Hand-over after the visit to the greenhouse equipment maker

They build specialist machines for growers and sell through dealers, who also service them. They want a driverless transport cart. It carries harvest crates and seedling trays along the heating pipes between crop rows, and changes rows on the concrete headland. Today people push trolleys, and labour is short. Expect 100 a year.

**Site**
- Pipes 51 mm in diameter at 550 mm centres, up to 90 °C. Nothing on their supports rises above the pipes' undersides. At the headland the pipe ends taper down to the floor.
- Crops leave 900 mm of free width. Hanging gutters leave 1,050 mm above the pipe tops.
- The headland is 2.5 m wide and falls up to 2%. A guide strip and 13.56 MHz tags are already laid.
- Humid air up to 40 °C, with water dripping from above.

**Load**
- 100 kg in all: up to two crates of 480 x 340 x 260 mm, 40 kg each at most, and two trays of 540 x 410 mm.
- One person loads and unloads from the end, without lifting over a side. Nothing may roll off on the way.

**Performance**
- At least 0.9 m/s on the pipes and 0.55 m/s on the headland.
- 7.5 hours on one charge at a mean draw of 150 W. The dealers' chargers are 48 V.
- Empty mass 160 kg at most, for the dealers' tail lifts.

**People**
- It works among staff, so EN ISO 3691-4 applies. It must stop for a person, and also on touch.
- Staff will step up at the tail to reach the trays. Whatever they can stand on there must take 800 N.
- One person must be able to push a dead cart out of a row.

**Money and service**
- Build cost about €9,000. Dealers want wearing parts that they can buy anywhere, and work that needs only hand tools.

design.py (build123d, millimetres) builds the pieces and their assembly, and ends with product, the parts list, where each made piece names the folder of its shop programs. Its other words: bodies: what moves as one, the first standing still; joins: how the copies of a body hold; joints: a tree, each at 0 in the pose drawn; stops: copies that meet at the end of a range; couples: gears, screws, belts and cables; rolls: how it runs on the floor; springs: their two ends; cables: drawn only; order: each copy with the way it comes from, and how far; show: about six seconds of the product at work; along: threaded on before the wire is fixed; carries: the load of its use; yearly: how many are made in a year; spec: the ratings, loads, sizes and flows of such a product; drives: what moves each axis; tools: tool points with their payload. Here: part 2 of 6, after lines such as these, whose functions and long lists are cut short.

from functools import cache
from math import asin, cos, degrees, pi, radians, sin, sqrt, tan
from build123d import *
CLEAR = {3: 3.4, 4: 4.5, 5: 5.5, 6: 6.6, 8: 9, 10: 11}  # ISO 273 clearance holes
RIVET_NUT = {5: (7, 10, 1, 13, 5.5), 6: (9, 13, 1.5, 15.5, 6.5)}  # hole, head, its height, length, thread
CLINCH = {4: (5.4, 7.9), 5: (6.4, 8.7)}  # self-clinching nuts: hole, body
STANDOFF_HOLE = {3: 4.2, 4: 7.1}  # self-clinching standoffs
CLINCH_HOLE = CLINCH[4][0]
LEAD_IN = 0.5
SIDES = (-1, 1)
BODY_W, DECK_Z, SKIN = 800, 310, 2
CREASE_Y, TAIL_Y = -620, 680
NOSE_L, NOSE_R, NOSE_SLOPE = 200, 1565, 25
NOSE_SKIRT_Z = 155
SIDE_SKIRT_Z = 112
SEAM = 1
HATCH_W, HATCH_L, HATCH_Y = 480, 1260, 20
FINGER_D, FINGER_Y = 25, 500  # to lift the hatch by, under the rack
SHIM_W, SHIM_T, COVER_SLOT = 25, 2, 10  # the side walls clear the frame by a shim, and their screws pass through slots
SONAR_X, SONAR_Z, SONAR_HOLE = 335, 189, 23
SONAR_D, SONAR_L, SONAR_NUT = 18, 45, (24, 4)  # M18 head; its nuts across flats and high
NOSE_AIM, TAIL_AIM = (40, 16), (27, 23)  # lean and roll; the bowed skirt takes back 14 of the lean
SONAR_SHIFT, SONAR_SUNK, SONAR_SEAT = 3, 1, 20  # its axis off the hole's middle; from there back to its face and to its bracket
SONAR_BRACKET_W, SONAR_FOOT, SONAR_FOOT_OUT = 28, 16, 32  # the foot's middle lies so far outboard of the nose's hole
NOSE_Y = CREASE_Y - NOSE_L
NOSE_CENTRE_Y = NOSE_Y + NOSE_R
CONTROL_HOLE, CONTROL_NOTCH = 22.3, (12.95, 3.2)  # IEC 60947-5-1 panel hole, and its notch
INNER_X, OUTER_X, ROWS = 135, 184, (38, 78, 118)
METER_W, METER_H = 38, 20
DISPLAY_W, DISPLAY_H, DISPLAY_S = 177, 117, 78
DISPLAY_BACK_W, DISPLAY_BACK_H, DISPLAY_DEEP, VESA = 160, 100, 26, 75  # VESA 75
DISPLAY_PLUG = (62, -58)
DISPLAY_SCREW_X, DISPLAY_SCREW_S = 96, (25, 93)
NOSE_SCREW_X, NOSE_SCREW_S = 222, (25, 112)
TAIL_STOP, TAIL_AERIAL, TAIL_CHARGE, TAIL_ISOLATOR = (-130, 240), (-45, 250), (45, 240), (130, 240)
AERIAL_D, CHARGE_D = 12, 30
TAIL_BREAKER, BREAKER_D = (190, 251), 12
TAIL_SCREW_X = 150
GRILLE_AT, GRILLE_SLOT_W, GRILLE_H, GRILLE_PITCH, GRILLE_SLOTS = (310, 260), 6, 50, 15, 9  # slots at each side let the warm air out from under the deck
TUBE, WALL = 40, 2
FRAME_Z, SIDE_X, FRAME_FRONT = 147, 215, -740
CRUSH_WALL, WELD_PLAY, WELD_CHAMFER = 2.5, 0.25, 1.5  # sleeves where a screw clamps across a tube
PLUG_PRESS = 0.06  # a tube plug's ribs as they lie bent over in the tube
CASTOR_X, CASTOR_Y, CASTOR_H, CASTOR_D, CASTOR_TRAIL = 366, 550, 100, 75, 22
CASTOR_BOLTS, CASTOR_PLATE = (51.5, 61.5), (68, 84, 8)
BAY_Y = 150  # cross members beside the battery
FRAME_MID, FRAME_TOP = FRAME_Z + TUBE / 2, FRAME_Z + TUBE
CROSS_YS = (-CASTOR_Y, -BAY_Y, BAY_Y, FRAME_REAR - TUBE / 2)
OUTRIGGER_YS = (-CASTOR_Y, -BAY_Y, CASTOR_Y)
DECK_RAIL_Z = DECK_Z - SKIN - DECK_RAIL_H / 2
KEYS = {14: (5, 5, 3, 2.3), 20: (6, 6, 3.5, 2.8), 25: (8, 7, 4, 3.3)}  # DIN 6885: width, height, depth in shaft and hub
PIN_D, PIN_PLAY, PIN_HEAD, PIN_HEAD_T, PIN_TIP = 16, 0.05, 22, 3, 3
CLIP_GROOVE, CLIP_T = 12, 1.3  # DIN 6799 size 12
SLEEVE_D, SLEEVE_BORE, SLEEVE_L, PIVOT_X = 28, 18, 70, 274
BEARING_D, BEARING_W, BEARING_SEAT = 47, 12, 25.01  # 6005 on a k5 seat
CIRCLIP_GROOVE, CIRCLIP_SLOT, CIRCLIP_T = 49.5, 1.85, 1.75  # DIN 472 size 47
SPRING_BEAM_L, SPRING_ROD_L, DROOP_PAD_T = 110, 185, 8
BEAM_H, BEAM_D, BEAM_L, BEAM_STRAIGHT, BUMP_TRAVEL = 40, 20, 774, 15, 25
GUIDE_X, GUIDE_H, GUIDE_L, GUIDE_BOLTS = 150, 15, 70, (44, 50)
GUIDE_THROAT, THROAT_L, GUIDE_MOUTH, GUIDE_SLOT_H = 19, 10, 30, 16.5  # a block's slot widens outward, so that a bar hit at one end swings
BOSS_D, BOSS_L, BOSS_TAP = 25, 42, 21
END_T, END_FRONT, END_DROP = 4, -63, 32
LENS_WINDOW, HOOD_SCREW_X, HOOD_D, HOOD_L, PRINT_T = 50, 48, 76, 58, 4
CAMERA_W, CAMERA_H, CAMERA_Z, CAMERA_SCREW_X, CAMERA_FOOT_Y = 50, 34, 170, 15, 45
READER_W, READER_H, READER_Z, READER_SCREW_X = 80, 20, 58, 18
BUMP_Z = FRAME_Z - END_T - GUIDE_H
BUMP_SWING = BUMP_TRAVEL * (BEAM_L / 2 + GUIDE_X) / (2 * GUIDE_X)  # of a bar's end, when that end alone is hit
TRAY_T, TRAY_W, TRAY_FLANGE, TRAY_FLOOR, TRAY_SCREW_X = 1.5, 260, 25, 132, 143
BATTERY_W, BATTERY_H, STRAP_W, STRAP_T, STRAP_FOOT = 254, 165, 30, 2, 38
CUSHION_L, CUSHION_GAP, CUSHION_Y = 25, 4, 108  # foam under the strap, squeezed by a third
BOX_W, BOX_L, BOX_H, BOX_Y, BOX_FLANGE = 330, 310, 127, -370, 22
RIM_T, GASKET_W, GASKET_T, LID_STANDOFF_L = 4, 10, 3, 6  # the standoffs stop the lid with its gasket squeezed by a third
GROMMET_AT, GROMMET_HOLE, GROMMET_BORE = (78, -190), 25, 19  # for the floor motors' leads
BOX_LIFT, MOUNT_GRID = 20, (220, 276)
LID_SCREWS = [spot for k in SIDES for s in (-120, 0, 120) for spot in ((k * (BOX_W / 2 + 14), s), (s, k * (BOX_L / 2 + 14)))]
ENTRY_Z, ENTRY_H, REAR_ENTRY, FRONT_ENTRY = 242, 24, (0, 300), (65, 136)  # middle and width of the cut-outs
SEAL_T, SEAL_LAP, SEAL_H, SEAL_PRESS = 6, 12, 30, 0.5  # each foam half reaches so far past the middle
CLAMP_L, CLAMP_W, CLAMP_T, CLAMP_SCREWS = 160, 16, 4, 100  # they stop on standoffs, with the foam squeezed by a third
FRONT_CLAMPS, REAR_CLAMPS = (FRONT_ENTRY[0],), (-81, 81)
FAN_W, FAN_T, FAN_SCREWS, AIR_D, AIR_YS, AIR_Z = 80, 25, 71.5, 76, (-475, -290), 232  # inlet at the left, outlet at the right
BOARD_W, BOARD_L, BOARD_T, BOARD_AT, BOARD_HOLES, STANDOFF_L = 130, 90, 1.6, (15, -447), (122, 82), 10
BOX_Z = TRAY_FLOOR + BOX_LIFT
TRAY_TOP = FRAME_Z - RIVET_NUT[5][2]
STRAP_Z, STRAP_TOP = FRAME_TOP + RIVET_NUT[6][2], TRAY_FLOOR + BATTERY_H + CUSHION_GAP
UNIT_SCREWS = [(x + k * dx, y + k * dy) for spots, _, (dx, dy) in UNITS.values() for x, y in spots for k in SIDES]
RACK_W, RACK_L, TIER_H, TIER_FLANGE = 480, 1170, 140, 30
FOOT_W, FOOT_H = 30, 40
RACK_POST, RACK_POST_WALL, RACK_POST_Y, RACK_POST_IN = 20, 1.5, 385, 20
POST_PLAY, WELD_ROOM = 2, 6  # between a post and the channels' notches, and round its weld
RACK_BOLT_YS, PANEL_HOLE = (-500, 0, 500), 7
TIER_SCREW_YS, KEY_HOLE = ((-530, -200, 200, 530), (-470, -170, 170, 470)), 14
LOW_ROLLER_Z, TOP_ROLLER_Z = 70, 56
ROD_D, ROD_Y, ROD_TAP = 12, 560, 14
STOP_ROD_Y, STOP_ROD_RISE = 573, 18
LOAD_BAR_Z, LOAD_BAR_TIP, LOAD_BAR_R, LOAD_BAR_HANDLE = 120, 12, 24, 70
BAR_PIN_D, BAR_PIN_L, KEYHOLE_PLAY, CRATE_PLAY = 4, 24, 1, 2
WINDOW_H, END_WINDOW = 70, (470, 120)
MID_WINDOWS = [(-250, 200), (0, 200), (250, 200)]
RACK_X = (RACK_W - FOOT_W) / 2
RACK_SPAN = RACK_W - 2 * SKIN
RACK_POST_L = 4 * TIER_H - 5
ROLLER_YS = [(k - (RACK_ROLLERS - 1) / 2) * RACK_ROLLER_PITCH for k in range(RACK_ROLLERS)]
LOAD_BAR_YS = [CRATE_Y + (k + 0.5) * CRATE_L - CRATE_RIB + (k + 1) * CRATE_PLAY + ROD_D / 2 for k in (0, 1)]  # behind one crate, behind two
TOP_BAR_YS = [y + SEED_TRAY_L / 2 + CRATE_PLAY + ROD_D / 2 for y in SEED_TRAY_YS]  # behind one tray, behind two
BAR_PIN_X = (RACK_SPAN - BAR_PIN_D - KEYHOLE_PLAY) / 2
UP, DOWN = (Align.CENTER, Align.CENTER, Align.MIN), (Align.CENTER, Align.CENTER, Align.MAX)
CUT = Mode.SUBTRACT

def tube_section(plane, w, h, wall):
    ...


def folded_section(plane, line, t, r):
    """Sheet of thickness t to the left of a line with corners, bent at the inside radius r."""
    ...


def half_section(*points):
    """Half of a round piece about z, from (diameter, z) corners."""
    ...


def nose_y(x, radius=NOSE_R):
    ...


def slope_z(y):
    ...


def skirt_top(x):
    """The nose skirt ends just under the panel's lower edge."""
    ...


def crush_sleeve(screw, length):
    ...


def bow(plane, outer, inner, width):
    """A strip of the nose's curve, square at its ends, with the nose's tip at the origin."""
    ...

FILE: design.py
# ---------------------------------------------------------------- Cover, TIG welded and dressed


@cache
def make_cover_shell():
    half, front = BODY_W / 2, nose_y(BODY_W / 2 - 0.5, NOSE_R - SKIN) + 0.1
    under = SKIN / cos(radians(NOSE_SLOPE))  # from the nose panel's face down to its back
    ledge = DECK_Z - 3 * SKIN
    ledge_y = CREASE_Y - (DECK_Z - under - ledge) / tan(radians(NOSE_SLOPE))
    notch = front + BEAM_D + BUMP_SWING + SKIN
    with BuildPart() as shell:
        extrude(folded_section(Plane.XZ.offset(-TAIL_Y), [(half, SIDE_SKIRT_Z), (half, DECK_Z), (-half, DECK_Z), (-half, SIDE_SKIRT_Z)], SKIN, SKIN), TAIL_Y - front)
        with BuildSketch(Plane.YZ):  # the side walls run on under the nose, and clear the crash bar
            Polygon((front, slope_z(front) - under), (ledge_y, ledge), (CREASE_Y + SEAM, ledge), (CREASE_Y + SEAM, DECK_Z), (front, DECK_Z), align=None)
            Polygon((front, SIDE_SKIRT_Z), (notch, SIDE_SKIRT_Z), (notch, NOSE_SKIRT_Z), (front, NOSE_SKIRT_Z), align=None)
            with Locations(*[(y, FRAME_MID) for y in OUTRIGGER_YS]):
                SlotOverall(COVER_SLOT, PANEL_HOLE)
        extrude(amount=half, both=True, mode=CUT)
        fillet(shell.edges().filter_by(Axis.X).group_by(Axis.Z)[0], 5)
        with BuildSketch(Plane.XY.offset(DECK_Z)):
            with Locations((0, HATCH_Y)):
                RectangleRounded(HATCH_W + 2 * SEAM, HATCH_L + 2 * SEAM, 3 + SEAM)
        extrude(amount=-SKIN, mode=CUT)
    return shell.part


ROUND_CONTROLS = [(k * x, -s) for k in SIDES for x in (OUTER_X, INNER_X) for s in ROWS if (x, s) != (INNER_X, ROWS[0])]
METERS = [(k * INNER_X, -ROWS[0]) for k in SIDES]
NOSE_SCREWS = [(k * NOSE_SCREW_X, -s) for k in SIDES for s in NOSE_SCREW_S]
DISPLAY_SCREWS = [(k * DISPLAY_SCREW_X, -s) for k in SIDES for s in DISPLAY_SCREW_S]
VESA_SCREWS = [(i * VESA / 2, j * VESA / 2 - DISPLAY_S) for i in SIDES for j in SIDES]


@cache
def make_nose_panel():
    """Its face is z = 0, with the crease along x."""
    half = BODY_W / 2
    corner, tip = ((y - CREASE_Y) / cos(radians(NOSE_SLOPE)) for y in (nose_y(half), NOSE_Y))
    with BuildPart() as panel:
        with BuildSketch():
            with BuildLine():
                Polyline((half, corner), (half, 0), (-half, 0), (-half, corner))
                ThreePointArc((-half, corner), (0, tip), (half, corner))
            make_face()
            with Locations((0, -DISPLAY_S)):
                RectangleRounded(DISPLAY_BACK_W + 1, DISPLAY_BACK_H + 1, 2, mode=CUT)
            with Locations(*METERS):
                Rectangle(METER_W + 0.4, METER_H + 0.4, mode=CUT)
            with Locations(*[(-x, -s) for x in (OUTER_X, INNER_X) for s in ROWS[1:]]):  # these keep the turned switches from turning
                Rectangle(*CONTROL_NOTCH, align=(Align.MIN, Align.CENTER), mode=CUT)
        extrude(amount=-SKIN)
        for spots, d in ((ROUND_CONTROLS, CONTROL_HOLE), (NOSE_SCREWS, PANEL_HOLE), (DISPLAY_SCREWS, CLEAR[4])):
            with Locations(*spots):
                Hole(d / 2)
    return panel.part


def on_skirt(x):
    """Where a fitting sits on the nose skirt, from the nose's tip: z faces out and x toward the middle."""
    out = Vector(x, nose_y(x) - NOSE_CENTRE_Y)
    return Plane((x, nose_y(x) - NOSE_Y, SONAR_Z), x_dir=out.cross(Vector(0, 0, x)), z_dir=out).location


@cache
def make_nose_skirt():
    half = BODY_W / 2
    with BuildPart() as skirt:
        extrude(bow(Plane.XY.offset(NOSE_SKIRT_Z), NOSE_R, NOSE_R - SKIN, BODY_W), DECK_Z - NOSE_SKIRT_Z, dir=(0, 0, 1))
        with BuildSketch(Plane.XZ):  # its upper edge follows the slope
            with BuildLine():
                edge = ThreePointArc(*[(x, skirt_top(x)) for x in (-half - 1, 0, half + 1)])
                Polyline(edge @ 1, (half + 1, DECK_Z), (-half - 1, DECK_Z), edge @ 0)
            make_face()
        extrude(amount=NOSE_L, both=True, mode=CUT)
        with Locations(*[on_skirt(k * SONAR_X) for k in SIDES]):
            Cylinder(SONAR_HOLE / 2, 4 * SKIN, mode=CUT)
    return skirt.part


def sonar_axis(lean):
    """From the middle of a head's hole in the wall's outer face: z is the way that the head looks."""
    return Pos(SONAR_SHIFT, 0) * Rot(0, lean, 0)


def sonar_bend(lean):
    """Where the plane of a head's bracket meets the back of the wall."""
    return SONAR_SHIFT - (SONAR_SEAT - SKIN * cos(radians(lean))) / sin(radians(lean))


def sonar_bracket(lean):
    """Its foot is welded behind the wall, whose outer face is z = 0; two nuts clamp the head in its leaning leg."""
    leg = sonar_axis(lean) * Pos(0, 0, -SONAR_SEAT)
    tip, bend = (leg * Pos(SONAR_BRACKET_W / 2, 0)).position, sonar_bend(lean)
    with BuildPart() as bracket:
        extrude(folded_section(Plane.XZ, [(tip.X, tip.Z), (bend, -SKIN), (bend - SONAR_FOOT, -SKIN)], SKIN, SKIN), SONAR_BRACKET_W / 2, both=True)
        with Locations(leg):
            Cylinder((SONAR_D + 0.5) / 2, SKIN, align=DOWN, mode=CUT)
    return bracket.part


@cache
def make_nose_head_bracket():
    return sonar_bracket(NOSE_AIM[0])


@cache
def make_tail_head_bracket():
    return sonar_bracket(TAIL_AIM[0])


@cache
def make_deck_hatch():
    with BuildPart() as hatch:
        with BuildSketch():
            with Locations((0, HATCH_Y)):
                RectangleRounded(HATCH_W, HATCH_L, 3)
        extrude(amount=-SKIN)
        with Locations(*[(k * RACK_X, y) for k in SIDES for y in RACK_BOLT_YS]):
            Hole(CLEAR[8] / 2)
        with Locations((0, FINGER_Y)):
            Hole(FINGER_D / 2)
    return hatch.part


@cache
def make_tail_panel():
    """Its outer face is z = 0; y is the height above the floor."""
    top = DECK_Z - SKIN - 0.5
    holes = [(TAIL_STOP, CONTROL_HOLE), (TAIL_ISOLATOR, CONTROL_HOLE), (TAIL_AERIAL, AERIAL_D + 0.5), (TAIL_CHARGE, CHARGE_D + 0.5), (TAIL_BREAKER, BREAKER_D + 0.5)]
    for k in SIDES:
        holes += [((k * SONAR_X, SONAR_Z), SONAR_HOLE), ((k * SIDE_X, FRAME_MID), PANEL_HOLE), ((k * TAIL_SCREW_X, DECK_RAIL_Z), CLEAR[5])]
    with BuildPart() as panel:
        with BuildSketch():
            with Locations((0, (top + SIDE_SKIRT_Z) / 2)):
                RectangleRounded(BODY_W - 2 * SKIN - SEAM, top - SIDE_SKIRT_Z, 3)
            with Locations(*[(k * GUIDE_X, SIDE_SKIRT_Z) for k in SIDES]):  # the crash bar's guides pass here
                SlotCenterToCenter(2 * (BUMP_Z - SIDE_SKIRT_Z), BOSS_D + 2 * (GUIDE_MOUTH - GUIDE_THROAT), rotation=90, mode=CUT)
            for spot, d in holes:
                with Locations(spot):
                    Circle(d / 2, mode=CUT)
            with Locations(TAIL_ISOLATOR):  # keeps the isolator from turning
                Rectangle(*CONTROL_NOTCH, align=(Align.MIN, Align.CENTER), mode=CUT)
            with Locations(*[(k * GRILLE_AT[0], GRILLE_AT[1]) for k in SIDES]):
                with GridLocations(GRILLE_PITCH, 0, GRILLE_SLOTS, 1):
                    SlotOverall(GRILLE_H, GRILLE_SLOT_W, rotation=90, mode=CUT)
        extrude(amount=-SKIN)
    return panel.part


@cache
def make_display_bracket():
    wall, edge, low = DISPLAY_BACK_W / 2 + 2 * SKIN, DISPLAY_SCREW_X + 10, -DISPLAY_DEEP - SKIN
    line = [(-edge, -2 * SKIN), (-wall, -2 * SKIN), (-wall, low), (wall, low), (wall, -2 * SKIN), (edge, -2 * SKIN)]
    with BuildPart() as bracket:
        extrude(folded_section(Plane.XZ.offset(DISPLAY_SCREW_S[0] - 10), line, SKIN, SKIN), DISPLAY_H - 7)
        with Locations(*DISPLAY_SCREWS):
            Hole(CLINCH_HOLE / 2)
        with Locations(*VESA_SCREWS):
            Hole(CLEAR[4] / 2)
        with Locations(DISPLAY_PLUG):
            Hole(16 / 2)
    return bracket.part


# ---------------------------------------------------------------- What carries the electrics

MOUNTS = [(i * MOUNT_GRID[0] / 2, BOX_Y + j * MOUNT_GRID[1] / 2) for i in SIDES for j in SIDES]
TRAY_SCREWS = [(k * TRAY_SCREW_X, y) for y in CROSS_YS[:3] for k in SIDES]
GROMMETS = [(k * GROMMET_AT[0], GROMMET_AT[1]) for k in SIDES]
STANDOFFS = [(BOARD_AT[0] + i * BOARD_HOLES[0] / 2, BOARD_AT[1] + j * BOARD_HOLES[1] / 2) for i in SIDES for j in SIDES]


@cache
def make_belly_tray():
    half, low, lip = TRAY_W / 2, TRAY_FLOOR - TRAY_T, TRAY_TOP - TRAY_T
    line = [(-half - TRAY_FLANGE, lip), (-half, lip), (-half, low), (half, low), (half, lip), (half + TRAY_FLANGE, lip)]
    with BuildPart() as tray:
        extrude(folded_section(Plane.XZ.offset(-BAY_Y - TUBE / 2), line, TRAY_T, TRAY_T), BAY_Y + CASTOR_Y + TUBE)
        with Locations(*TRAY_SCREWS):
            Hole(CLEAR[5] / 2)
        with Locations(*MOUNTS):
            Hole(CLEAR[6] / 2)
        with Locations(*GROMMETS):
            Hole(GROMMET_HOLE / 2)
        with Locations(*[(0, y) for y in CROSS_YS[:3]]):  # drains
            Hole(10 / 2)
    return tray.part


@cache
def make_battery_strap():
    wall, top = BAY_Y - TUBE / 2 - STRAP_T, STRAP_TOP - STRAP_Z
    line = [(-wall - STRAP_FOOT, 0), (-wall, 0), (-wall, top), (wall, top), (wall, 0), (wall + STRAP_FOOT, 0)]
    with BuildPart() as strap:
        extrude(folded_section(Plane.YZ, line, STRAP_T, STRAP_T), STRAP_W / 2, both=True)
        fillet(strap.edges().filter_by(Axis.Z).filter_by(lambda e: abs(e.center().Y) > BAY_Y), 5)
        with GridLocations(0, 2 * BAY_Y, 1, 2):
            Hole(CLEAR[6] / 2)
    return strap.part


@cache
def make_electrics_box():
    """Floor and side walls, about the middle of the underside. End walls and rim are welded on, and its screws go in with sealant."""
    half = BOX_W / 2
    with BuildPart() as box:
        extrude(folded_section(Plane.XZ, [(-half, BOX_H), (-half, 0), (half, 0), (half, BOX_H)], SKIN, SKIN), BOX_L / 2 - SKIN, both=True)
        for spots, d in ((MOUNTS, CLEAR[6]), (UNIT_SCREWS, CLINCH_HOLE), (STANDOFFS, STANDOFF_HOLE[3])):
            with Locations(*[(x, y - BOX_Y) for x, y in spots]):
                Hole(d / 2)
        for x, y, d in zip((-half, half - SKIN), AIR_YS, (CLEAR[4], CLINCH_HOLE)):  # air inlet and outlet
            with BuildSketch(Plane.YZ.offset(x)):
                with Locations((y - BOX_Y, AIR_Z - BOX_Z)):
                    Circle(AIR_D / 2)
                    with GridLocations(FAN_SCREWS, FAN_SCREWS, 2, 2):
                        Circle(d / 2)
            extrude(amount=SKIN, mode=CUT)
    return box.part


CLAMP_Z = (ENTRY_H + CLAMP_W) / 2
FRONT_HOLES = {12: 6, 49: 9, 107: 5}  # x: cable
REAR_HOLES = {-138: 6, -118: 6, -98: 6, -72: 6, -29: 7, -11: 5, 16: 7, 34: 5, 61: 7, 79: 5, 93: 9, 110: 3, 135: 5}


def clamp_screws(clamps, rows=SIDES):
    """From the height of the cut-out's middle."""
    return [(x + i * CLAMP_SCREWS / 2, j * CLAMP_Z) for j in rows for x in clamps for i in SIDES]


def box_wall(cut_out, clamps):
    """y is the height above the box's underside. The cut-out passes every lead with its plug on."""
    middle, width = cut_out
    with BuildPart() as wall:
        with BuildSketch() as outline:
            Rectangle(BOX_W, BOX_H, align=(Align.CENTER, Align.MIN))
            fillet(outline.vertices().group_by(Axis.Y)[0], 2 * SKIN)
            with Locations((0, ENTRY_Z - BOX_Z)):
                with Locations((middle, 0)):
                    RectangleRounded(width, ENTRY_H, 4, mode=CUT)
                with Locations(*clamp_screws(clamps)):
                    Circle(STANDOFF_HOLE[4] / 2, mode=CUT)
        extrude(amount=SKIN)
    return wall.part


@cache
def make_box_front():
    return box_wall(FRONT_ENTRY, FRONT_CLAMPS)


@cache
def make_box_rear():
    return box_wall(REAR_ENTRY, REAR_CLAMPS)


def entry_seal(cut_out, clamps, cables):
    """One half, of closed-cell EPDM foam: the leads are laid in its notches, and a like half closes over them."""
    middle, width = cut_out
    with BuildPart() as seal:
        with BuildSketch():
            with Locations((middle, -SEAL_PRESS)):
                Rectangle(width + 2 * SEAL_LAP, SEAL_H + SEAL_PRESS, align=(Align.CENTER, Align.MIN))
            for x, d in cables.items():
                with Locations((x, -ENTRY_H / 2)):
                    SlotCenterToCenter(ENTRY_H, d, rotation=90, mode=CUT)
        extrude(amount=SEAL_T / 2, both=True)
        with Locations(*clamp_screws(clamps, [1])):
            Hole((STANDOFF_HOLE[4] + 0.4) / 2)
    return seal.part


@cache
def make_front_seal():
    return entry_seal(FRONT_ENTRY, FRONT_CLAMPS, FRONT_HOLES)


@cache
def make_rear_seal():
    return entry_seal(REAR_ENTRY, REAR_CLAMPS, REAR_HOLES)


@cache
def make_seal_clamp():
    with BuildPart() as clamp:
        with BuildSketch():
            RectangleRounded(CLAMP_L, CLAMP_W, 3)
        extrude(amount=CLAMP_T)
        with GridLocations(CLAMP_SCREWS, 0, 2, 1):
            Hole(CLEAR[4] / 2)
    return clamp.part


def box_mouth(wider=0):
    with BuildSketch() as mouth:
        RectangleRounded(BOX_W + 2 * (wider - SKIN), BOX_L + 2 * (wider - SKIN), min(SKIN + wider, 10))
    return mouth.sketch


@cache
def make_box_rim():
    with BuildPart() as rim:
        extrude(box_mouth(SKIN + BOX_FLANGE), RIM_T)
        extrude(box_mouth(), RIM_T, mode=CUT)
        with Locations(*LID_SCREWS):
            Hole(STANDOFF_HOLE[4] / 2)
    return rim.part


@cache
def make_box_lid():
    with BuildPart() as lid:
        extrude(box_mouth(SKIN + BOX_FLANGE), SKIN)
        with Locations(*LID_SCREWS):
            Hole(CLEAR[4] / 2)
    return lid.part


@cache
def make_controller_board():
    with BuildPart() as board:
        with BuildSketch():
            Rectangle(BOARD_W, BOARD_L)
        extrude(amount=BOARD_T)
        with GridLocations(*BOARD_HOLES, 2, 2):
            Hole(3.2 / 2)
    return board.part


@cache
def make_camera_bracket():
    back, high = CAMERA_W / 2, CAMERA_Z - FRAME_Z
    with BuildPart() as bracket:
        extrude(folded_section(Plane.YZ, [(back, high + CAMERA_H / 2), (back, 0), (CAMERA_FOOT_Y + 12, 0)], SKIN, SKIN), CAMERA_W / 2, both=True)
        with Locations(*[(k * CAMERA_SCREW_X, CAMERA_FOOT_Y) for k in SIDES]):
            Hole(CLEAR[4] / 2)
        with BuildSketch(Plane.XZ.offset(-back)):  # slots set the lens's height
            with Locations(*[(k * CAMERA_SCREW_X, high) for k in SIDES]):
                SlotOverall(16, CLEAR[4], rotation=90)
        extrude(amount=-SKIN, mode=CUT)
    return bracket.part


@cache
def make_camera_hood():
    with BuildPart() as hood:
        with BuildSketch():
            SlotCenterToCenter(2 * HOOD_SCREW_X, 20)
        extrude(amount=-PRINT_T)
        Cylinder(HOOD_D / 2, HOOD_L, align=DOWN)
        with Locations((0, 0, -PRINT_T)):
            Cylinder(HOOD_D / 2 - 2.5, HOOD_L, align=DOWN, mode=CUT)
        Hole(LENS_WINDOW / 2)
        with GridLocations(2 * HOOD_SCREW_X, 0, 2, 1):
            Hole(CLEAR[4] / 2)
    return hood.part


@cache
def make_reader_bracket():
    """Plastic, so that no steel lies in the reader's field."""
    wall, low = HOOD_SCREW_X - 14, READER_Z + READER_H - FRAME_Z + END_T
    line = [(-HOOD_SCREW_X - 11, -PRINT_T), (-wall, -PRINT_T), (-wall, low), (wall, low), (wall, -PRINT_T), (HOOD_SCREW_X + 11, -PRINT_T)]
    with BuildPart() as bracket:
        extrude(folded_section(Plane.XZ, line, PRINT_T, 2), 20, both=True)
        with Locations(*[(k * x, 0) for x in (HOOD_SCREW_X, READER_SCREW_X) for k in SIDES]):
            Hole(CLEAR[4] / 2)
    return bracket.part


# ---------------------------------------------------------------- Rack


@cache
def make_rack_foot():
    with BuildPart() as foot:
        extrude(tube_section(Plane.XZ, FOOT_W, FOOT_H, WALL), RACK_L / 2, both=True)
        with Locations(*[(0, y) for y in RACK_BOLT_YS]):
            Hole((CLEAR[8] + WELD_PLAY) / 2 + CRUSH_WALL)
    return foot.part


@cache
def make_foot_sleeve():
    return crush_sleeve(8, FOOT_H)


@cache
def make_rack_post():
    with BuildPart() as post:
        extrude(tube_section(Plane.XY, RACK_POST, RACK_POST, RACK_POST_WALL), RACK_POST_L)
    return post.part


def tier_channel(holes, low, high, windows=(), covers_posts=False):
    """One side of a tier: the web's outside is x = 0, the flanges point to -x and are notched round the posts. low and high: the flanges' holes."""
    with BuildPart() as channel:
        extrude(folded_section(Plane.XZ, [(-TIER_FLANGE, 0), (0, 0), (0, TIER_H), (-TIER_FLANGE, TIER_H)], SKIN, SKIN), RACK_L / 2, both=True)
        fillet(channel.edges().filter_by(Axis.Z).group_by(Axis.X)[0], 4)
        with BuildSketch(Plane.YZ):
            for y, z, d in holes:
                with Locations((y, z)):
                    Circle(d / 2)
            for y, length in windows:
                with Locations((y, TIER_H / 2)):
                    RectangleRounded(length, WINDOW_H, 15)
        extrude(amount=-SKIN, mode=CUT)
        for z, rows in ((0, low), (TIER_H - SKIN, high)):
            with BuildSketch(Plane.XY.offset(z)):
                for ys, d in rows:
                    with Locations(*[(-FOOT_W / 2, y) for y in ys]):
                        Circle(d / 2)
                if not (z and covers_posts):
                    with Locations(*[(RACK_POST / 2 + POST_PLAY - RACK_POST_IN, k * RACK_POST_Y) for k in SIDES]):
                        Rectangle(TIER_FLANGE, RACK_POST + 2 * POST_PLAY, align=(Align.MAX, Align.CENTER))
            extrude(amount=SKIN, mode=CUT)
    return channel.part


def roller_holes(z):
    return [(y, z, CLEAR[5]) for y in ROLLER_YS]


def keyholes(ys, z):
    """For a load bar and its pin; toward both ends, so that a channel serves left and right."""
    with BuildSketch(Plane.YZ) as holes:
        with Locations(*[(k * y, z) for k in SIDES for y in ys]):
            Circle((ROD_D + KEYHOLE_PLAY) / 2)
            SlotOverall(BAR_PIN_L + 3 * KEYHOLE_PLAY, BAR_PIN_D + KEYHOLE_PLAY)
    return holes.sketch


TIER_HOLES = [(ys, CLINCH[5][0]) for ys in TIER_SCREW_YS]  # each takes a clinch nut or passes a screw
KEY_HOLES = [(ys + RACK_BOLT_YS, KEY_HOLE) for ys in TIER_SCREW_YS]
RACK_KEY_HOLES = (RACK_BOLT_YS, KEY_HOLE)


@cache
def make_low_channel():
    with BuildPart() as channel:
        add(tier_channel(roller_holes(LOW_ROLLER_Z), [(RACK_BOLT_YS, CLEAR[8])], [TIER_HOLES[0], RACK_KEY_HOLES]))
        extrude(keyholes(LOAD_BAR_YS, LOAD_BAR_Z), -SKIN, mode=CUT)
        with Locations(*[(0, k * RACK_POST_Y) for k in SIDES]):  # clear of the posts' welds, right through the bend
            Box(2 * TIER_FLANGE, RACK_POST + 2 * WELD_ROOM, WELD_ROOM, align=UP, mode=CUT)
    return channel.part


@cache
def make_guard_channel():
    """The upper pair stands upside down."""
    windows = [(k * END_WINDOW[0], END_WINDOW[1]) for k in SIDES] + MID_WINDOWS
    return tier_channel([(k * ROD_Y, TIER_H / 2, CLEAR[6]) for k in SIDES], [TIER_HOLES[0], KEY_HOLES[1]], [TIER_HOLES[1], KEY_HOLES[0]], windows)


@cache
def make_top_channel():
    rod_z = TOP_ROLLER_Z + STOP_ROD_RISE
    rods = [(k * STOP_ROD_Y, rod_z, CLEAR[6]) for k in SIDES]
    with BuildPart() as channel:
        add(tier_channel(roller_holes(TOP_ROLLER_Z) + rods, [TIER_HOLES[0], RACK_KEY_HOLES], [KEY_HOLES[0]], covers_posts=True))
        extrude(keyholes(TOP_BAR_YS, rod_z), -SKIN, mode=CUT)
    return channel.part


@cache
def make_load_bar():
    """Shuts crates or trays in. Its handle hangs down and so holds the pin across the keyhole; lifted level, it draws the bar out."""
    tip, side = -RACK_W / 2 - LOAD_BAR_TIP, RACK_W / 2 + LOAD_BAR_R
    with BuildPart() as bar:
        with BuildLine(Plane.XZ):
            FilletPolyline((tip, 0), (side, 0), (side, -LOAD_BAR_HANDLE), radius=LOAD_BAR_R)
        with BuildSketch(Plane.YZ.offset(tip)):
            Circle(ROD_D / 2)
        sweep()
        chamfer(bar.faces().filter_by(GeomType.PLANE).edges(), 1)
        with Locations((BAR_PIN_X, 0)):
            Cylinder(BAR_PIN_D / 2, BAR_PIN_L, mode=CUT)
    return bar.part


@cache
def make_tie_rod():
    with BuildPart() as rod:
        Cylinder(ROD_D / 2, RACK_SPAN)
        chamfer(rod.edges().filter_by(GeomType.CIRCLE), LEAD_IN)
        with Locations((0, 0, RACK_SPAN / 2), Location((0, 0, -RACK_SPAN / 2), (180, 0, 0))):
            Cylinder(6 / 2, ROD_TAP, align=DOWN, mode=CUT)  # M6
    return rod.part


# ---------------------------------------------------------------- Catalogue switches and mounts, as sold

ESTOP_D = 22  # threaded body in the hole
ESTOP_COLLAR = 29.5  # collar diameter
ESTOP_COLLAR_H = 11  # collar height
ESTOP_HEAD = 40  # mushroom head diameter
ESTOP_HEAD_H = 19  # head height
ESTOP_RISE = 39  # head's top above the panel, without a key
ESTOP_TRAVEL = 5  # travel to the latch
ESTOP_KEY_D = 0  # lock barrel in the head, 0 for twist release
ESTOP_PANEL = 2  # panel thickness that it is drawn for
ESTOP_MAX_PANEL = 5  # thickest panel
ESTOP_NUT = 29  # fixing ring diameter
ESTOP_NUT_H = 6  # fixing ring height
ESTOP_DEEP = 47  # depth behind the panel's front, without solder tabs
ESTOP_BLOCK_W = 10  # width of one contact block
ESTOP_BLOCK_L = 38  # length of the contact blocks
ESTOP_BLOCKS = 2  # contact blocks side by side
ESTOP_SCREW = 5.5  # head of a terminal screw, turned from behind (0: solder tabs)
ESTOP_TERM_W = 0  # solder tab's width (0: screw terminals)
ESTOP_TERM_T = 0  # solder tab's thickness
ESTOP_TERM_L = 0  # solder tab's length


def make_estop_body():
    with BuildPart() as body:
        Cylinder(ESTOP_COLLAR / 2, ESTOP_COLLAR_H, align=(Align.CENTER, Align.CENTER, Align.MIN))
        fillet(body.edges().group_by(Axis.Z)[-1], 1.2)
        Cylinder(ESTOP_D / 2, ESTOP_MAX_PANEL + ESTOP_NUT_H + 2, rotation=(180, 0, 0), align=(Align.CENTER, Align.CENTER, Align.MIN))
        with Locations((0, 0, ESTOP_COLLAR_H)):
            Cylinder(0.41 * ESTOP_D + 0.15, 2 * ESTOP_TRAVEL + 2, mode=Mode.SUBTRACT)  # the head's stem slides here
    return body.part


def make_estop_head():
    with BuildPart() as head:
        with Locations((0, 0, ESTOP_RISE - ESTOP_HEAD_H / 2)):
            Cylinder(ESTOP_HEAD / 2, ESTOP_HEAD_H)
        fillet(head.edges().group_by(Axis.Z)[-1], 0.5 * ESTOP_HEAD_H)
        fillet(head.edges().group_by(Axis.Z)[0], 1.5)
        with Locations((0, 0, ESTOP_COLLAR_H - 0.8)):
            Cylinder(0.41 * ESTOP_D, ESTOP_RISE - ESTOP_COLLAR_H - 2, align=(Align.CENTER, Align.CENTER, Align.MIN))
        if ESTOP_KEY_D:
            with Locations((0, 0, ESTOP_RISE - 1)):
                Cylinder(ESTOP_KEY_D / 2, 5, align=(Align.CENTER, Align.CENTER, Align.MIN))
            with Locations((0, 0, ESTOP_RISE + 4)):
                Box(2, 0.55 * ESTOP_KEY_D, 6, mode=Mode.SUBTRACT)  # keyway
        else:
            with BuildSketch(Plane.XY.offset(ESTOP_RISE)):  # arrows that show the way to turn
                for a in (0, 120, 240):
                    SlotArc(CenterArc((0, 0), 0.19 * ESTOP_HEAD, a, 60), 0.035 * ESTOP_HEAD)
                    with Locations(Location((0.19 * ESTOP_HEAD * cos(radians(a)), 0.19 * ESTOP_HEAD * sin(radians(a)), 0), (0, 0, a + 30))):
                        RegularPolygon(0.07 * ESTOP_HEAD, 3)
            extrude(amount=-0.7, mode=Mode.SUBTRACT)
    return head.part


def make_estop_nut():
    with BuildPart() as nut:
        with Locations((0, 0, -ESTOP_PANEL - ESTOP_NUT_H / 2)):
            Cylinder(ESTOP_NUT / 2, ESTOP_NUT_H)
            with PolarLocations(ESTOP_NUT / 2, 12):
                Cylinder(0.05 * ESTOP_NUT, ESTOP_NUT_H, mode=Mode.SUBTRACT)
            Cylinder(ESTOP_D / 2, ESTOP_NUT_H, mode=Mode.SUBTRACT)
    return nut.part


def make_estop_contacts():
    top = -ESTOP_MAX_PANEL - ESTOP_NUT_H - 2
    with BuildPart() as contacts:
        with Locations((0, 0, top - 3)):
            Box(ESTOP_COLLAR, ESTOP_COLLAR, 6)  # coupling on the body's end
        fillet(contacts.edges().filter_by(Axis.Z), 2)
        with Locations((0, 0, (top - 6 - ESTOP_DEEP) / 2)):
            with GridLocations(ESTOP_BLOCK_W, 0, ESTOP_BLOCKS, 1):
                Box(ESTOP_BLOCK_W - 0.3, ESTOP_BLOCK_L, ESTOP_DEEP + top - 6)
        if ESTOP_SCREW:
            with GridLocations(ESTOP_BLOCK_W, ESTOP_BLOCK_L, ESTOP_BLOCKS, 2):
                with Locations((0, 0, 8 - ESTOP_DEEP)):
                    Box(4.5, 12, 4.5, mode=Mode.SUBTRACT)  # the wire goes in at the block's end
            with GridLocations(ESTOP_BLOCK_W, ESTOP_BLOCK_L - 10, ESTOP_BLOCKS, 2):
                with Locations((0, 0, -ESTOP_DEEP)):
                    Cylinder(ESTOP_SCREW / 2 + 0.5, 6, mode=Mode.SUBTRACT)
                with Locations((0, 0, 2.2 - ESTOP_DEEP)):
                    Cylinder(ESTOP_SCREW / 2, 2.4)  # terminal screw, sunk
                with Locations((0, 0, 1 - ESTOP_DEEP)):
                    Box(ESTOP_SCREW, 1, 1.6, mode=Mode.SUBTRACT)
        else:
            with Locations((0, 0, -ESTOP_DEEP - ESTOP_TERM_L / 2)):
                with GridLocations(ESTOP_BLOCK_W, ESTOP_BLOCK_L - 1.6 * ESTOP_TERM_W, ESTOP_BLOCKS, 2):
                    Box(ESTOP_TERM_W, ESTOP_TERM_T, ESTOP_TERM_L)
    return contacts.part


KEY_SWITCH_BEZEL = 30  # bezel diameter
KEY_SWITCH_RIM = 9  # bezel height above the panel
KEY_SWITCH_FACE = 19  # diameter of the turning part in the bezel
KEY_SWITCH_TALL = 42  # highest point above the panel
KEY_SWITCH_DRAWN = 45  # pointer as drawn, left of upright
KEY_SWITCH_PANEL = 2  # panel thickness that the nut is drawn for
KEY_SWITCH_BLOCKS = 1  # contact blocks, side by side
KEY_SWITCH_DEPTH = 45  # depth behind the panel's front, without wires

def make_key_switch_head():
    with BuildPart() as head:
        with Locations((0, 0, KEY_SWITCH_RIM / 2)):
            Cylinder(KEY_SWITCH_BEZEL / 2, KEY_SWITCH_RIM)
        chamfer(head.edges().group_by(Axis.Z)[-1], 1.5)
        with Locations((0, 0, -8)):
            Cylinder(11, 16)  # M22 barrel through the panel
        with Locations((0, 11.5, -0.4 * KEY_SWITCH_PANEL)):
            Box(3, 2.4, 0.8 * KEY_SWITCH_PANEL)  # lug that sits in the hole's notch
        with Locations((0, 0, KEY_SWITCH_RIM / 2 + 1)):
            Cylinder(KEY_SWITCH_FACE / 2 + 0.15, KEY_SWITCH_RIM - 2, mode=Mode.SUBTRACT)  # pocket for the turning part
        with Locations((0, 0, -9)):
            Cylinder(8, 14, mode=Mode.SUBTRACT)
    return head.part


def make_key_switch_nut():
    with BuildPart() as nut:
        with Locations((0, 0, -KEY_SWITCH_PANEL - 2.5)):
            Cylinder(14.3, 5)
            Cylinder(11, 5, mode=Mode.SUBTRACT)
            with PolarLocations(14.6, 12):
                Cylinder(1.2, 5, mode=Mode.SUBTRACT)  # grips for the ring spanner
    return nut.part


def make_key_switch_lock():
    with BuildPart() as lock:
        with Locations((0, 0, KEY_SWITCH_RIM / 2 + 1.75)):
            Cylinder(KEY_SWITCH_FACE / 2, KEY_SWITCH_RIM - 0.5)
        chamfer(lock.edges().group_by(Axis.Z)[-1], 0.6)
        with Locations((0, 0, (KEY_SWITCH_RIM + KEY_SWITCH_TALL) / 2 - 6)):
            Box(2, 8, KEY_SWITCH_TALL - KEY_SWITCH_RIM - 12)  # the key's blade
        with BuildSketch(Plane.YZ):
            with Locations((0, KEY_SWITCH_TALL - 10)):
                RectangleRounded(24, 20, 7)
            with Locations((0, KEY_SWITCH_TALL - 5)):
                Circle(2.5, mode=Mode.SUBTRACT)  # for a key ring
        extrude(amount=1, both=True)
    return lock.part.rotate(Axis.Z, KEY_SWITCH_DRAWN)


def make_key_switch_contacts():
    deep = KEY_SWITCH_DEPTH - 20
    with BuildPart() as block:
        with Locations((0, 0, -16)):
            Box(30, 34, 8)  # carrier, clamped on the barrel
        with Locations((0, 0, -14)):
            Cylinder(11.05, 4, mode=Mode.SUBTRACT)
        with Locations((0, 0, -20 - deep / 2)):
            with GridLocations(20, 1, KEY_SWITCH_BLOCKS, 1):
                Box(9.8, 40, deep)
        with Locations((0, 0, -KEY_SWITCH_DEPTH)):
            with GridLocations(20, 30, KEY_SWITCH_BLOCKS, 2):
                Cylinder(3.3, 8, mode=Mode.SUBTRACT)
        with Locations((0, 0, -KEY_SWITCH_DEPTH + 3)):
            with GridLocations(20, 30, KEY_SWITCH_BLOCKS, 2):
                Cylinder(2.9, 2)  # terminal screws
                with Locations((0, 0, -1)):
                    Box(5, 0.8, 1.2, mode=Mode.SUBTRACT)
        with Locations((0, 0, -KEY_SWITCH_DEPTH + 8)):
            with GridLocations(20, 40, KEY_SWITCH_BLOCKS, 2):
                Box(5, 8, 4, mode=Mode.SUBTRACT)  # wire entries
    return block.part


SELECTOR_REACH = 14  # handle's length from the axis to its pointer end
SELECTOR_BEZEL = 30  # bezel diameter
SELECTOR_RIM = 9  # bezel height above the panel
SELECTOR_FACE = 23  # diameter of the turning part in the bezel
SELECTOR_TALL = 25  # highest point above the panel
SELECTOR_DRAWN = 45  # pointer as drawn, left of upright
SELECTOR_PANEL = 2  # panel thickness that the nut is drawn for
SELECTOR_BLOCKS = 1  # contact blocks: one in the middle, or two left and right of it
SELECTOR_DEPTH = 45  # depth behind the panel's front, without wires


def make_selector_head():
    with BuildPart() as head:
        with Locations((0, 0, SELECTOR_RIM / 2)):
            Cylinder(SELECTOR_BEZEL / 2, SELECTOR_RIM)
        chamfer(head.edges().group_by(Axis.Z)[-1], 1.5)
        with Locations((0, 0, -8)):
            Cylinder(11, 16)  # M22 barrel through the panel
        with Locations((0, 11.5, -0.4 * SELECTOR_PANEL)):
            Box(3, 2.4, 0.8 * SELECTOR_PANEL)  # lug that sits in the hole's notch
        with Locations((0, 0, SELECTOR_RIM / 2 + 1)):
            Cylinder(SELECTOR_FACE / 2 + 0.15, SELECTOR_RIM - 2, mode=Mode.SUBTRACT)  # pocket for the turning part
        with Locations((0, 0, -9)):
            Cylinder(8, 14, mode=Mode.SUBTRACT)
    return head.part


def make_selector_nut():
    with BuildPart() as nut:
        with Locations((0, 0, -SELECTOR_PANEL - 2.5)):
            Cylinder(14.3, 5)
            Cylinder(11, 5, mode=Mode.SUBTRACT)
            with PolarLocations(14.6, 12):
                Cylinder(1.2, 5, mode=Mode.SUBTRACT)  # grips for the ring spanner
    return nut.part


def make_selector_handle():
    with BuildPart() as handle:
        with Locations((0, 0, SELECTOR_RIM / 2 + 1.25)):
            Cylinder(SELECTOR_FACE / 2, SELECTOR_RIM - 1.5)
        with BuildSketch(Plane.XY.offset(SELECTOR_RIM + 0.3)):
            with Locations((0, (SELECTOR_REACH - 13) / 2)):
                RectangleRounded(8, SELECTOR_REACH + 13, 3.5)
        extrude(amount=SELECTOR_TALL - SELECTOR_RIM - 0.3, taper=3)
        fillet(handle.edges().group_by(Axis.Z)[-1], 0.8)
        with Locations((0, SELECTOR_REACH / 2 + 1, SELECTOR_TALL)):
            Box(1.6, SELECTOR_REACH - 5, 1, mode=Mode.SUBTRACT)  # white pointer line
    return handle.part.rotate(Axis.Z, SELECTOR_DRAWN)


def make_selector_contacts():
    deep = SELECTOR_DEPTH - 20
    with BuildPart() as block:
        with Locations((0, 0, -16)):
            Box(30, 34, 8)  # carrier, clamped on the barrel
        with Locations((0, 0, -14)):
            Cylinder(11.05, 4, mode=Mode.SUBTRACT)
        with Locations((0, 0, -20 - deep / 2)):
            with GridLocations(20, 1, SELECTOR_BLOCKS, 1):  # three places, 10 apart; of two blocks the middle stays free
                Box(9.8, 40, deep)
        with Locations((0, 0, -SELECTOR_DEPTH)):
            with GridLocations(20, 30, SELECTOR_BLOCKS, 2):
                Cylinder(3.3, 8, mode=Mode.SUBTRACT)
        with Locations((0, 0, -SELECTOR_DEPTH + 3)):
            with GridLocations(20, 30, SELECTOR_BLOCKS, 2):
                Cylinder(2.9, 2)  # terminal screws
                with Locations((0, 0, -1)):
                    Box(5, 0.8, 1.2, mode=Mode.SUBTRACT)
        with Locations((0, 0, -SELECTOR_DEPTH + 8)):
            with GridLocations(20, 40, SELECTOR_BLOCKS, 2):
                Box(5, 8, 4, mode=Mode.SUBTRACT)  # wire entries
    return block.part


BUTTON_BARREL = 22  # barrel thread, major diameter
BUTTON_HEAD = 25  # head diameter
BUTTON_HEAD_H = 2.2  # head height
BUTTON_BUTTON = 17  # button diameter
BUTTON_RAISE = 3  # how far the button stands above the head
BUTTON_TRAVEL = 3  # button travel
BUTTON_THREAD_L = 16  # threaded length behind the panel's front
BUTTON_DEPTH = 30  # depth behind the panel's front, without the tabs
BUTTON_TABS = [[-5.5, 0], [0, 0], [5.5, 0]]  # tabs' places, x and y
BUTTON_TAB_L = 7  # tab length
BUTTON_NUT = 25  # nut across flats
BUTTON_PANEL = 2  # panel thickness for which the nut is drawn
BUTTON_RING = []  # diameter of the light ring, on lit sizes


def make_button_body():
    with BuildPart() as body:
        with Locations((0, 0, BUTTON_HEAD_H / 2)):
            Cylinder(BUTTON_HEAD / 2, BUTTON_HEAD_H)
        chamfer(body.edges().sort_by(Axis.Z)[-1], 0.8)
        with Locations((0, 0, -BUTTON_THREAD_L / 2)):
            Cylinder(BUTTON_BARREL / 2, BUTTON_THREAD_L)
        with Locations((0, 0, -BUTTON_DEPTH / 2)):
            Cylinder(BUTTON_BARREL / 2 - 1, BUTTON_DEPTH)  # plastic switch block
        with Locations(*[(x, y, -BUTTON_DEPTH - BUTTON_TAB_L / 2) for x, y in BUTTON_TABS]):
            Box(0.5, 2.2 if BUTTON_BARREL < 14 else 2.8, BUTTON_TAB_L)
        with Locations(*[Location((x, y, -BUTTON_DEPTH - BUTTON_TAB_L + 2), (0, 90, 0)) for x, y in BUTTON_TABS]):
            Cylinder(0.6, 1, mode=Mode.SUBTRACT)
        for ring in BUTTON_RING:  # light ring round the button
            with Locations((0, 0, BUTTON_HEAD_H)):
                Cylinder(ring / 2, 0.5, mode=Mode.SUBTRACT)
        with Locations((0, 0, BUTTON_HEAD_H - 2.6 - BUTTON_TRAVEL)):
            Cylinder(BUTTON_BUTTON / 2 + 0.1, 9, align=(Align.CENTER, Align.CENTER, Align.MIN), mode=Mode.SUBTRACT)
    return body.part


def make_button_button():
    with BuildPart() as button:
        with Locations((0, 0, BUTTON_HEAD_H - 2.5)):
            Cylinder(BUTTON_BUTTON / 2, 2.5 + BUTTON_RAISE, align=(Align.CENTER, Align.CENTER, Align.MIN))
        fillet(button.edges().sort_by(Axis.Z)[-1], 0.25)
    return button.part


def make_button_nut():
    with BuildPart() as nut:
        with BuildSketch(Plane.XY.offset(-BUTTON_PANEL)):
            RegularPolygon(BUTTON_NUT / 2, 6, major_radius=False)
            Circle(BUTTON_BARREL / 2 + 0.04, mode=Mode.SUBTRACT)
        extrude(amount=-3)
    return nut.part


MOUNT_D = 20  # diameter
MOUNT_H = BOX_LIFT  # height over the plates, without studs
MOUNT_THREAD = 6  # thread, major diameter
MOUNT_PLATE = 2  # thickness of the plates
MOUNT_LOW_STUD = [18]  # stud below the lower plate, none in kind C
MOUNT_LOW_NUT = []  # depth of the tapped hole in the lower plate, none in kinds A and B
MOUNT_TOP_STUD = [18]  # stud above the upper plate, none in kinds B and C
MOUNT_TOP_NUT = []  # depth of the tapped hole in the upper plate, none in kind A


def mount_helper(studs, nuts):
    low = (Align.CENTER, Align.CENTER, Align.MIN)
    with BuildPart() as plate:
        Cylinder(MOUNT_D / 2 - 0.3, MOUNT_PLATE, align=low)
        for length in studs:
            with Locations((0, 0, -length)):
                Cylinder(MOUNT_THREAD / 2, length + 0.1, align=low)
            chamfer(plate.faces().sort_by(Axis.Z)[0].edges(), 0.12 * MOUNT_THREAD)
        for depth in nuts:  # a closed bush, riveted in the plate and buried in the rubber
            Cylinder(0.78 * MOUNT_THREAD, depth + 1, align=low)
            Cylinder(MOUNT_THREAD / 2, depth, align=low, mode=Mode.SUBTRACT)
    return plate.part


def make_mount_lower_plate():
    return mount_helper(MOUNT_LOW_STUD, MOUNT_LOW_NUT)


def make_mount_rubber_body():
    with BuildPart() as rubber:
        with Locations((0, 0, MOUNT_H / 2)):
            Cylinder(MOUNT_D / 2, MOUNT_H - 2 * MOUNT_PLATE)
        for depth in MOUNT_LOW_NUT:
            Cylinder(0.78 * MOUNT_THREAD + 0.02, 2 * depth + 2.04, mode=Mode.SUBTRACT)
        for depth in MOUNT_TOP_NUT:
            with Locations((0, 0, MOUNT_H)):
                Cylinder(0.78 * MOUNT_THREAD + 0.02, 2 * depth + 2.04, mode=Mode.SUBTRACT)
    return rubber.part


def make_mount_upper_plate():
    with BuildPart() as plate:
        with Locations(Location((0, 0, MOUNT_H), (180, 0, 0))):
            add(mount_helper(MOUNT_TOP_STUD, MOUNT_TOP_NUT))
    return plate.part


TIE_BUNDLE = 19  # diameter of the bundle that it is drawn round
TIE_W = 4.8  # strap width
TIE_T = 1.3  # strap thickness
TIE_HEAD_L = 8  # head length, along the strap
TIE_HEAD_W = 10.6  # width over all, across the head or its screw eye
TIE_HEAD_H = 5.6  # head height, outward from the bundle
TIE_HOLE = 5.3  # screw hole in the eye, 0 without one
TIE_EYE_T = 1.9  # thickness of the eye, 0 without one


def make_cable_tie():
    r = TIE_BUNDLE / 2
    with BuildPart() as tie:
        with Locations((-r - TIE_T / 2, 0, -r - TIE_HEAD_H / 2)):
            Box(TIE_HEAD_L, TIE_HEAD_W, TIE_HEAD_H)
            fillet(tie.edges().filter_by(Axis.Z), TIE_HEAD_L / 5)
            fillet(tie.faces().sort_by(Axis.Z)[0].edges(), TIE_T / 3)
            Box(TIE_T * 2, TIE_W + 0.6, TIE_HEAD_H, mode=Mode.SUBTRACT)  # the slot for the tail
            Box(TIE_T, TIE_W, TIE_HEAD_H)  # the tail, cut flush
        with BuildSketch(Plane.XZ):  # the strap leaves the head sideways and comes back down into it
            Circle(r + TIE_T)
            with Locations((-(r + TIE_T) / 2, -(r + TIE_T) / 2)):
                Rectangle(r + TIE_T, r + TIE_T)
            Circle(r, mode=Mode.SUBTRACT)
            with Locations((-r / 2, -r / 2)):
                Rectangle(r, r, mode=Mode.SUBTRACT)
        extrude(amount=TIE_W / 2, both=True)
        if TIE_HOLE:  # the screw eye below the head, its back flush with the head's side, so that the tail runs along the wall
            with BuildSketch(Plane((-r - TIE_T / 2 - TIE_HEAD_L / 2, 0, -r - TIE_HEAD_H - TIE_HOLE), (0, 1, 0), (1, 0, 0))):
                Circle(TIE_HOLE)
                with Locations((0, TIE_HOLE / 2 + 0.5)):
                    Rectangle(1.4 * TIE_HOLE, TIE_HOLE + 1)
                Circle(TIE_HOLE / 2, mode=Mode.SUBTRACT)
            extrude(amount=TIE_EYE_T)
    return tie.part


# ---------------------------------------------------------------- Standard parts

HEX = {4: (7, 3.2), 6: (10, 5.2), 8: (13, 6.8), 10: (16, 8.4)}  # ISO 4032: across flats, height


def hexagon(across, z=0):
    with BuildSketch(Plane.XY.offset(z)) as flats:
        RegularPolygon(across / 2, 6, major_radius=False)
    return flats.sketch


def shank(d, length):
    return [(0, -length), (d - 1, -length), (d, 0.5 - length), (d, 0)]


@cache
def make_cap_screw(d, length):
    head, key = {3: (5.5, 2.5), 4: (7, 3), 5: (8.5, 4), 6: (10, 5), 8: (13, 6), 10: (16, 8)}[d]
    with BuildPart() as screw:
        revolve(half_section(*shank(d, length), (head, 0), (head, 0.9 * d), (0.9 * head, d), (0, d)))
        extrude(hexagon(key, d), -0.55 * d, mode=CUT)
    return screw.part


@cache
def make_button_screw(d, length):
    head, high, key = {4: (7.6, 2.2, 2.5), 5: (9.5, 2.75, 3), 6: (10.5, 3.3, 4), 8: (14, 4.4, 5)}[d]
    with BuildPart() as screw:
        revolve(half_section(*shank(d, length), (head, 0), (head, 0.15 * high), (0.9 * head, 0.4 * high), (0.5 * head, high), (0, high)))
        extrude(hexagon(key, high), -0.6 * high, mode=CUT)
    return screw.part


@cache
def make_hex_bolt(d, length):
    with BuildPart() as bolt:
        revolve(half_section(*shank(d, length), (0, 0)))
        extrude(hexagon(HEX[d][0]), {8: 5.3, 10: 6.4}[d])
    return bolt.part


@cache
def make_set_screw(d, length):
    with BuildPart() as screw:
        revolve(half_section(*shank(d, length), (0, 0)))
        extrude(hexagon(d / 2), -d / 2, mode=CUT)
    return screw.part


@cache
def make_nut(d, across=None, high=None, collar=0):
    across, high = (across, high) if across else HEX[d]
    with BuildPart() as nut:
        extrude(hexagon(across), high)
        if collar:  # holds the nylon insert
            Cylinder(0.46 * across, high + collar, align=UP)
        Hole(d / 2)
    return nut.part


@cache
def make_ring(bore, d, high):
    with BuildPart() as ring:
        Cylinder(d / 2, high, align=UP)
        Hole(bore / 2)
    return ring.part


@cache
def make_bearing_ring(bore, d):
    with BuildPart() as ring:
        add(make_ring(bore, d, BEARING_W))
        chamfer(ring.edges().filter_by(GeomType.CIRCLE), LEAD_IN)
    return ring.part


@cache
def make_rivet_nut(d):
    hole, head, high, length, thread = RIVET_NUT[d]
    end = high - length
    with BuildPart() as nut:
        revolve(half_section((d, end), (hole - 0.1, end), (hole - 0.1, 0), (head, 0), (head, high), (d + 0.4, high), (d + 0.4, end + thread), (d, end + thread)))
    return nut.part


@cache
def make_clinch_nut(d=4):
    hole, body = CLINCH[d]
    with BuildPart() as nut:
        revolve(half_section((d, -0.9), (hole, -0.9), (hole, 0), (body, 0), (body, 2), (d, 2)))
    return nut.part


@cache
def make_spring_pin():
    with BuildPart() as pin:
        Cylinder(BAR_PIN_D / 2, BAR_PIN_L)
        chamfer(pin.edges().filter_by(GeomType.CIRCLE), 0.4)
        Hole(BAR_PIN_D / 2 - 0.8)
        Box(0.5, BAR_PIN_D, BAR_PIN_L, align=(Align.CENTER, Align.MAX, Align.CENTER), mode=CUT)
    return pin.part


@cache
def make_cover_shim():
    """Its slot opens toward -y, so that it hangs on the screw."""
    with BuildPart() as shim:
        with BuildSketch():
            RectangleRounded(SHIM_W, SHIM_W, 2)
            with Locations((0, -SHIM_W / 2)):
                SlotCenterToCenter(SHIM_W, PANEL_HOLE, rotation=90, mode=CUT)
        extrude(amount=SHIM_T)
    return shim.part


@cache
def make_grommet():
    rim, barb, lip, nose = GROMMET_HOLE + 6, GROMMET_HOLE + 4, 2, 4
    with BuildPart() as grommet:
        revolve(half_section((GROMMET_BORE, lip), (rim, lip), (rim, 0), (GROMMET_HOLE, 0), (GROMMET_HOLE, -TRAY_T), (barb, -TRAY_T), (GROMMET_HOLE - 1, -TRAY_T - nose), (GROMMET_BORE, -TRAY_T - nose)))
    return grommet.part


@cache
def make_lid_gasket():
    with BuildPart() as gasket:
        extrude(box_mouth(GASKET_W), -GASKET_T)
        extrude(box_mouth(), -GASKET_T, mode=CUT)
    return gasket.part


@cache
def make_spring_rod():
    with BuildPart() as rod:
        revolve(half_section(*shank(10, SPRING_ROD_L), (0, 0)))
    return rod.part


@cache
def make_key(shaft, length):
    with BuildPart() as key:
        with BuildSketch():
            SlotOverall(length, KEYS[shaft][0])
        extrude(amount=KEYS[shaft][1])
    return key.part


@cache
def make_pin_clip():
    with BuildPart() as clip:
        with BuildSketch():
            Circle(23 / 2)
            Circle(CLIP_GROOVE / 2, mode=CUT)
            Rectangle(12, 10, align=(Align.MIN, Align.CENTER), mode=CUT)
        extrude(amount=CLIP_T)
    return clip.part


@cache
def make_hub_circlip():
    with BuildPart() as clip:
        with BuildSketch():
            Circle(CIRCLIP_GROOVE / 2)
            Circle(CIRCLIP_GROOVE / 2 - 4.4, mode=CUT)
            Rectangle(7.3, CIRCLIP_GROOVE, align=(Align.CENTER, Align.MAX), mode=CUT)
            with Locations((6, -21.5), (-6, -21.5)):
                Circle(1.25, mode=CUT)
        extrude(amount=CIRCLIP_T)
    return clip.part


@cache
def make_pivot_bush():
    with BuildPart() as bush:
        revolve(half_section((PIN_D, -16), (SLEEVE_BORE - 0.9, -16), (SLEEVE_BORE, -15.2), (SLEEVE_BORE, 0), (24, 0), (24, 1), (PIN_D, 1)))
    return bush.part


@cache
def make_tube_plug(w, h):
    """Head, sleeve and four ribs; the tube's end is z = 0."""
    head, deep, sleeve = 5, 13, WALL + 1.2
    slices = [(0, 0, head, Mode.ADD), (sleeve, -deep, deep, Mode.ADD), *[(WALL - PLUG_PRESS / 2, -2.8 * k, 0.9, Mode.ADD) for k in (1, 2, 3, 4)], (sleeve + 1.6, -deep, deep, CUT)]
    with BuildPart() as plug:
        for inset, z, high, mode in slices:
            with BuildSketch(Plane.XY.offset(z)):
                RectangleRounded(w - 2 * inset, h - 2 * inset, max(2 * WALL - inset, 0.5))
            extrude(amount=high, mode=mode)
        fillet(plug.faces().sort_by(Axis.Z)[-1].edges(), 2)
    return plug.part


@cache
def make_tapping_screw():
    """Pan head, 4.8 x 9.5."""
    with BuildPart() as screw:
        revolve(half_section((0, -9.5), (1, -9.5), (4.8, -5.7), (4.8, 0), (9.1, 0), (9.1, 2.3), (6.1, 4), (0, 4)))
        with Locations((0, 0, 4)):
            for turn in (0, 90):
                Box(4.8, 1, 2.4, rotation=(0, 0, turn), align=DOWN, mode=CUT)
    return screw.part


@cache
def make_battery_cushion():
    # 6 thick as sold; drawn nearly as the strap squeezes it
    with BuildPart() as cushion:
        Box(STRAP_W, CUSHION_L, CUSHION_GAP + 0.3, align=DOWN)
    return cushion.part


# ---------------------------------------------------------------- Bought running gear

CASTOR_AXLE = Location((0, CASTOR_TRAIL, CASTOR_D / 2 - CASTOR_H), (0, 90, 0))


@cache
def make_castor_top():
    with BuildPart() as top:
        with BuildSketch():
            RectangleRounded(67, 77, 6)
        extrude(amount=-2.5)
        with GridLocations(*CASTOR_BOLTS, 2, 2):
            Hole(8.4 / 2)
        revolve(half_section((0, -2.5), (36, -2.5), (46, -6.9), (10, -6.9), (10, -14.1), (15, -14.1), (10, -16.5), (0, -16.5)))  # race and king pin
    return top.part


@cache
def make_castor_fork():
    with BuildPart() as fork:
        with BuildSketch(Plane.YZ):
            Polygon((-25, -11.5), (-25, -20), (CASTOR_TRAIL - 8, -70), (CASTOR_TRAIL + 10, -70), (CASTOR_TRAIL + 10, -56), (25, -11.5), align=None)
        extrude(amount=18.5, both=True)
        with Locations((0, 0, -14)):
            Box(32, CASTOR_H, CASTOR_H, align=DOWN, mode=CUT)
        revolve(half_section((0, -11.5), (50, -11.5), (46, -7), (0, -7)))
        Hole(10.2 / 2)
        with Locations(CASTOR_AXLE):
            Cylinder(4, 48)
            for k in SIDES:
                with Locations((0, 0, k * 21)):
                    Cylinder(6.5, 5)
    return fork.part
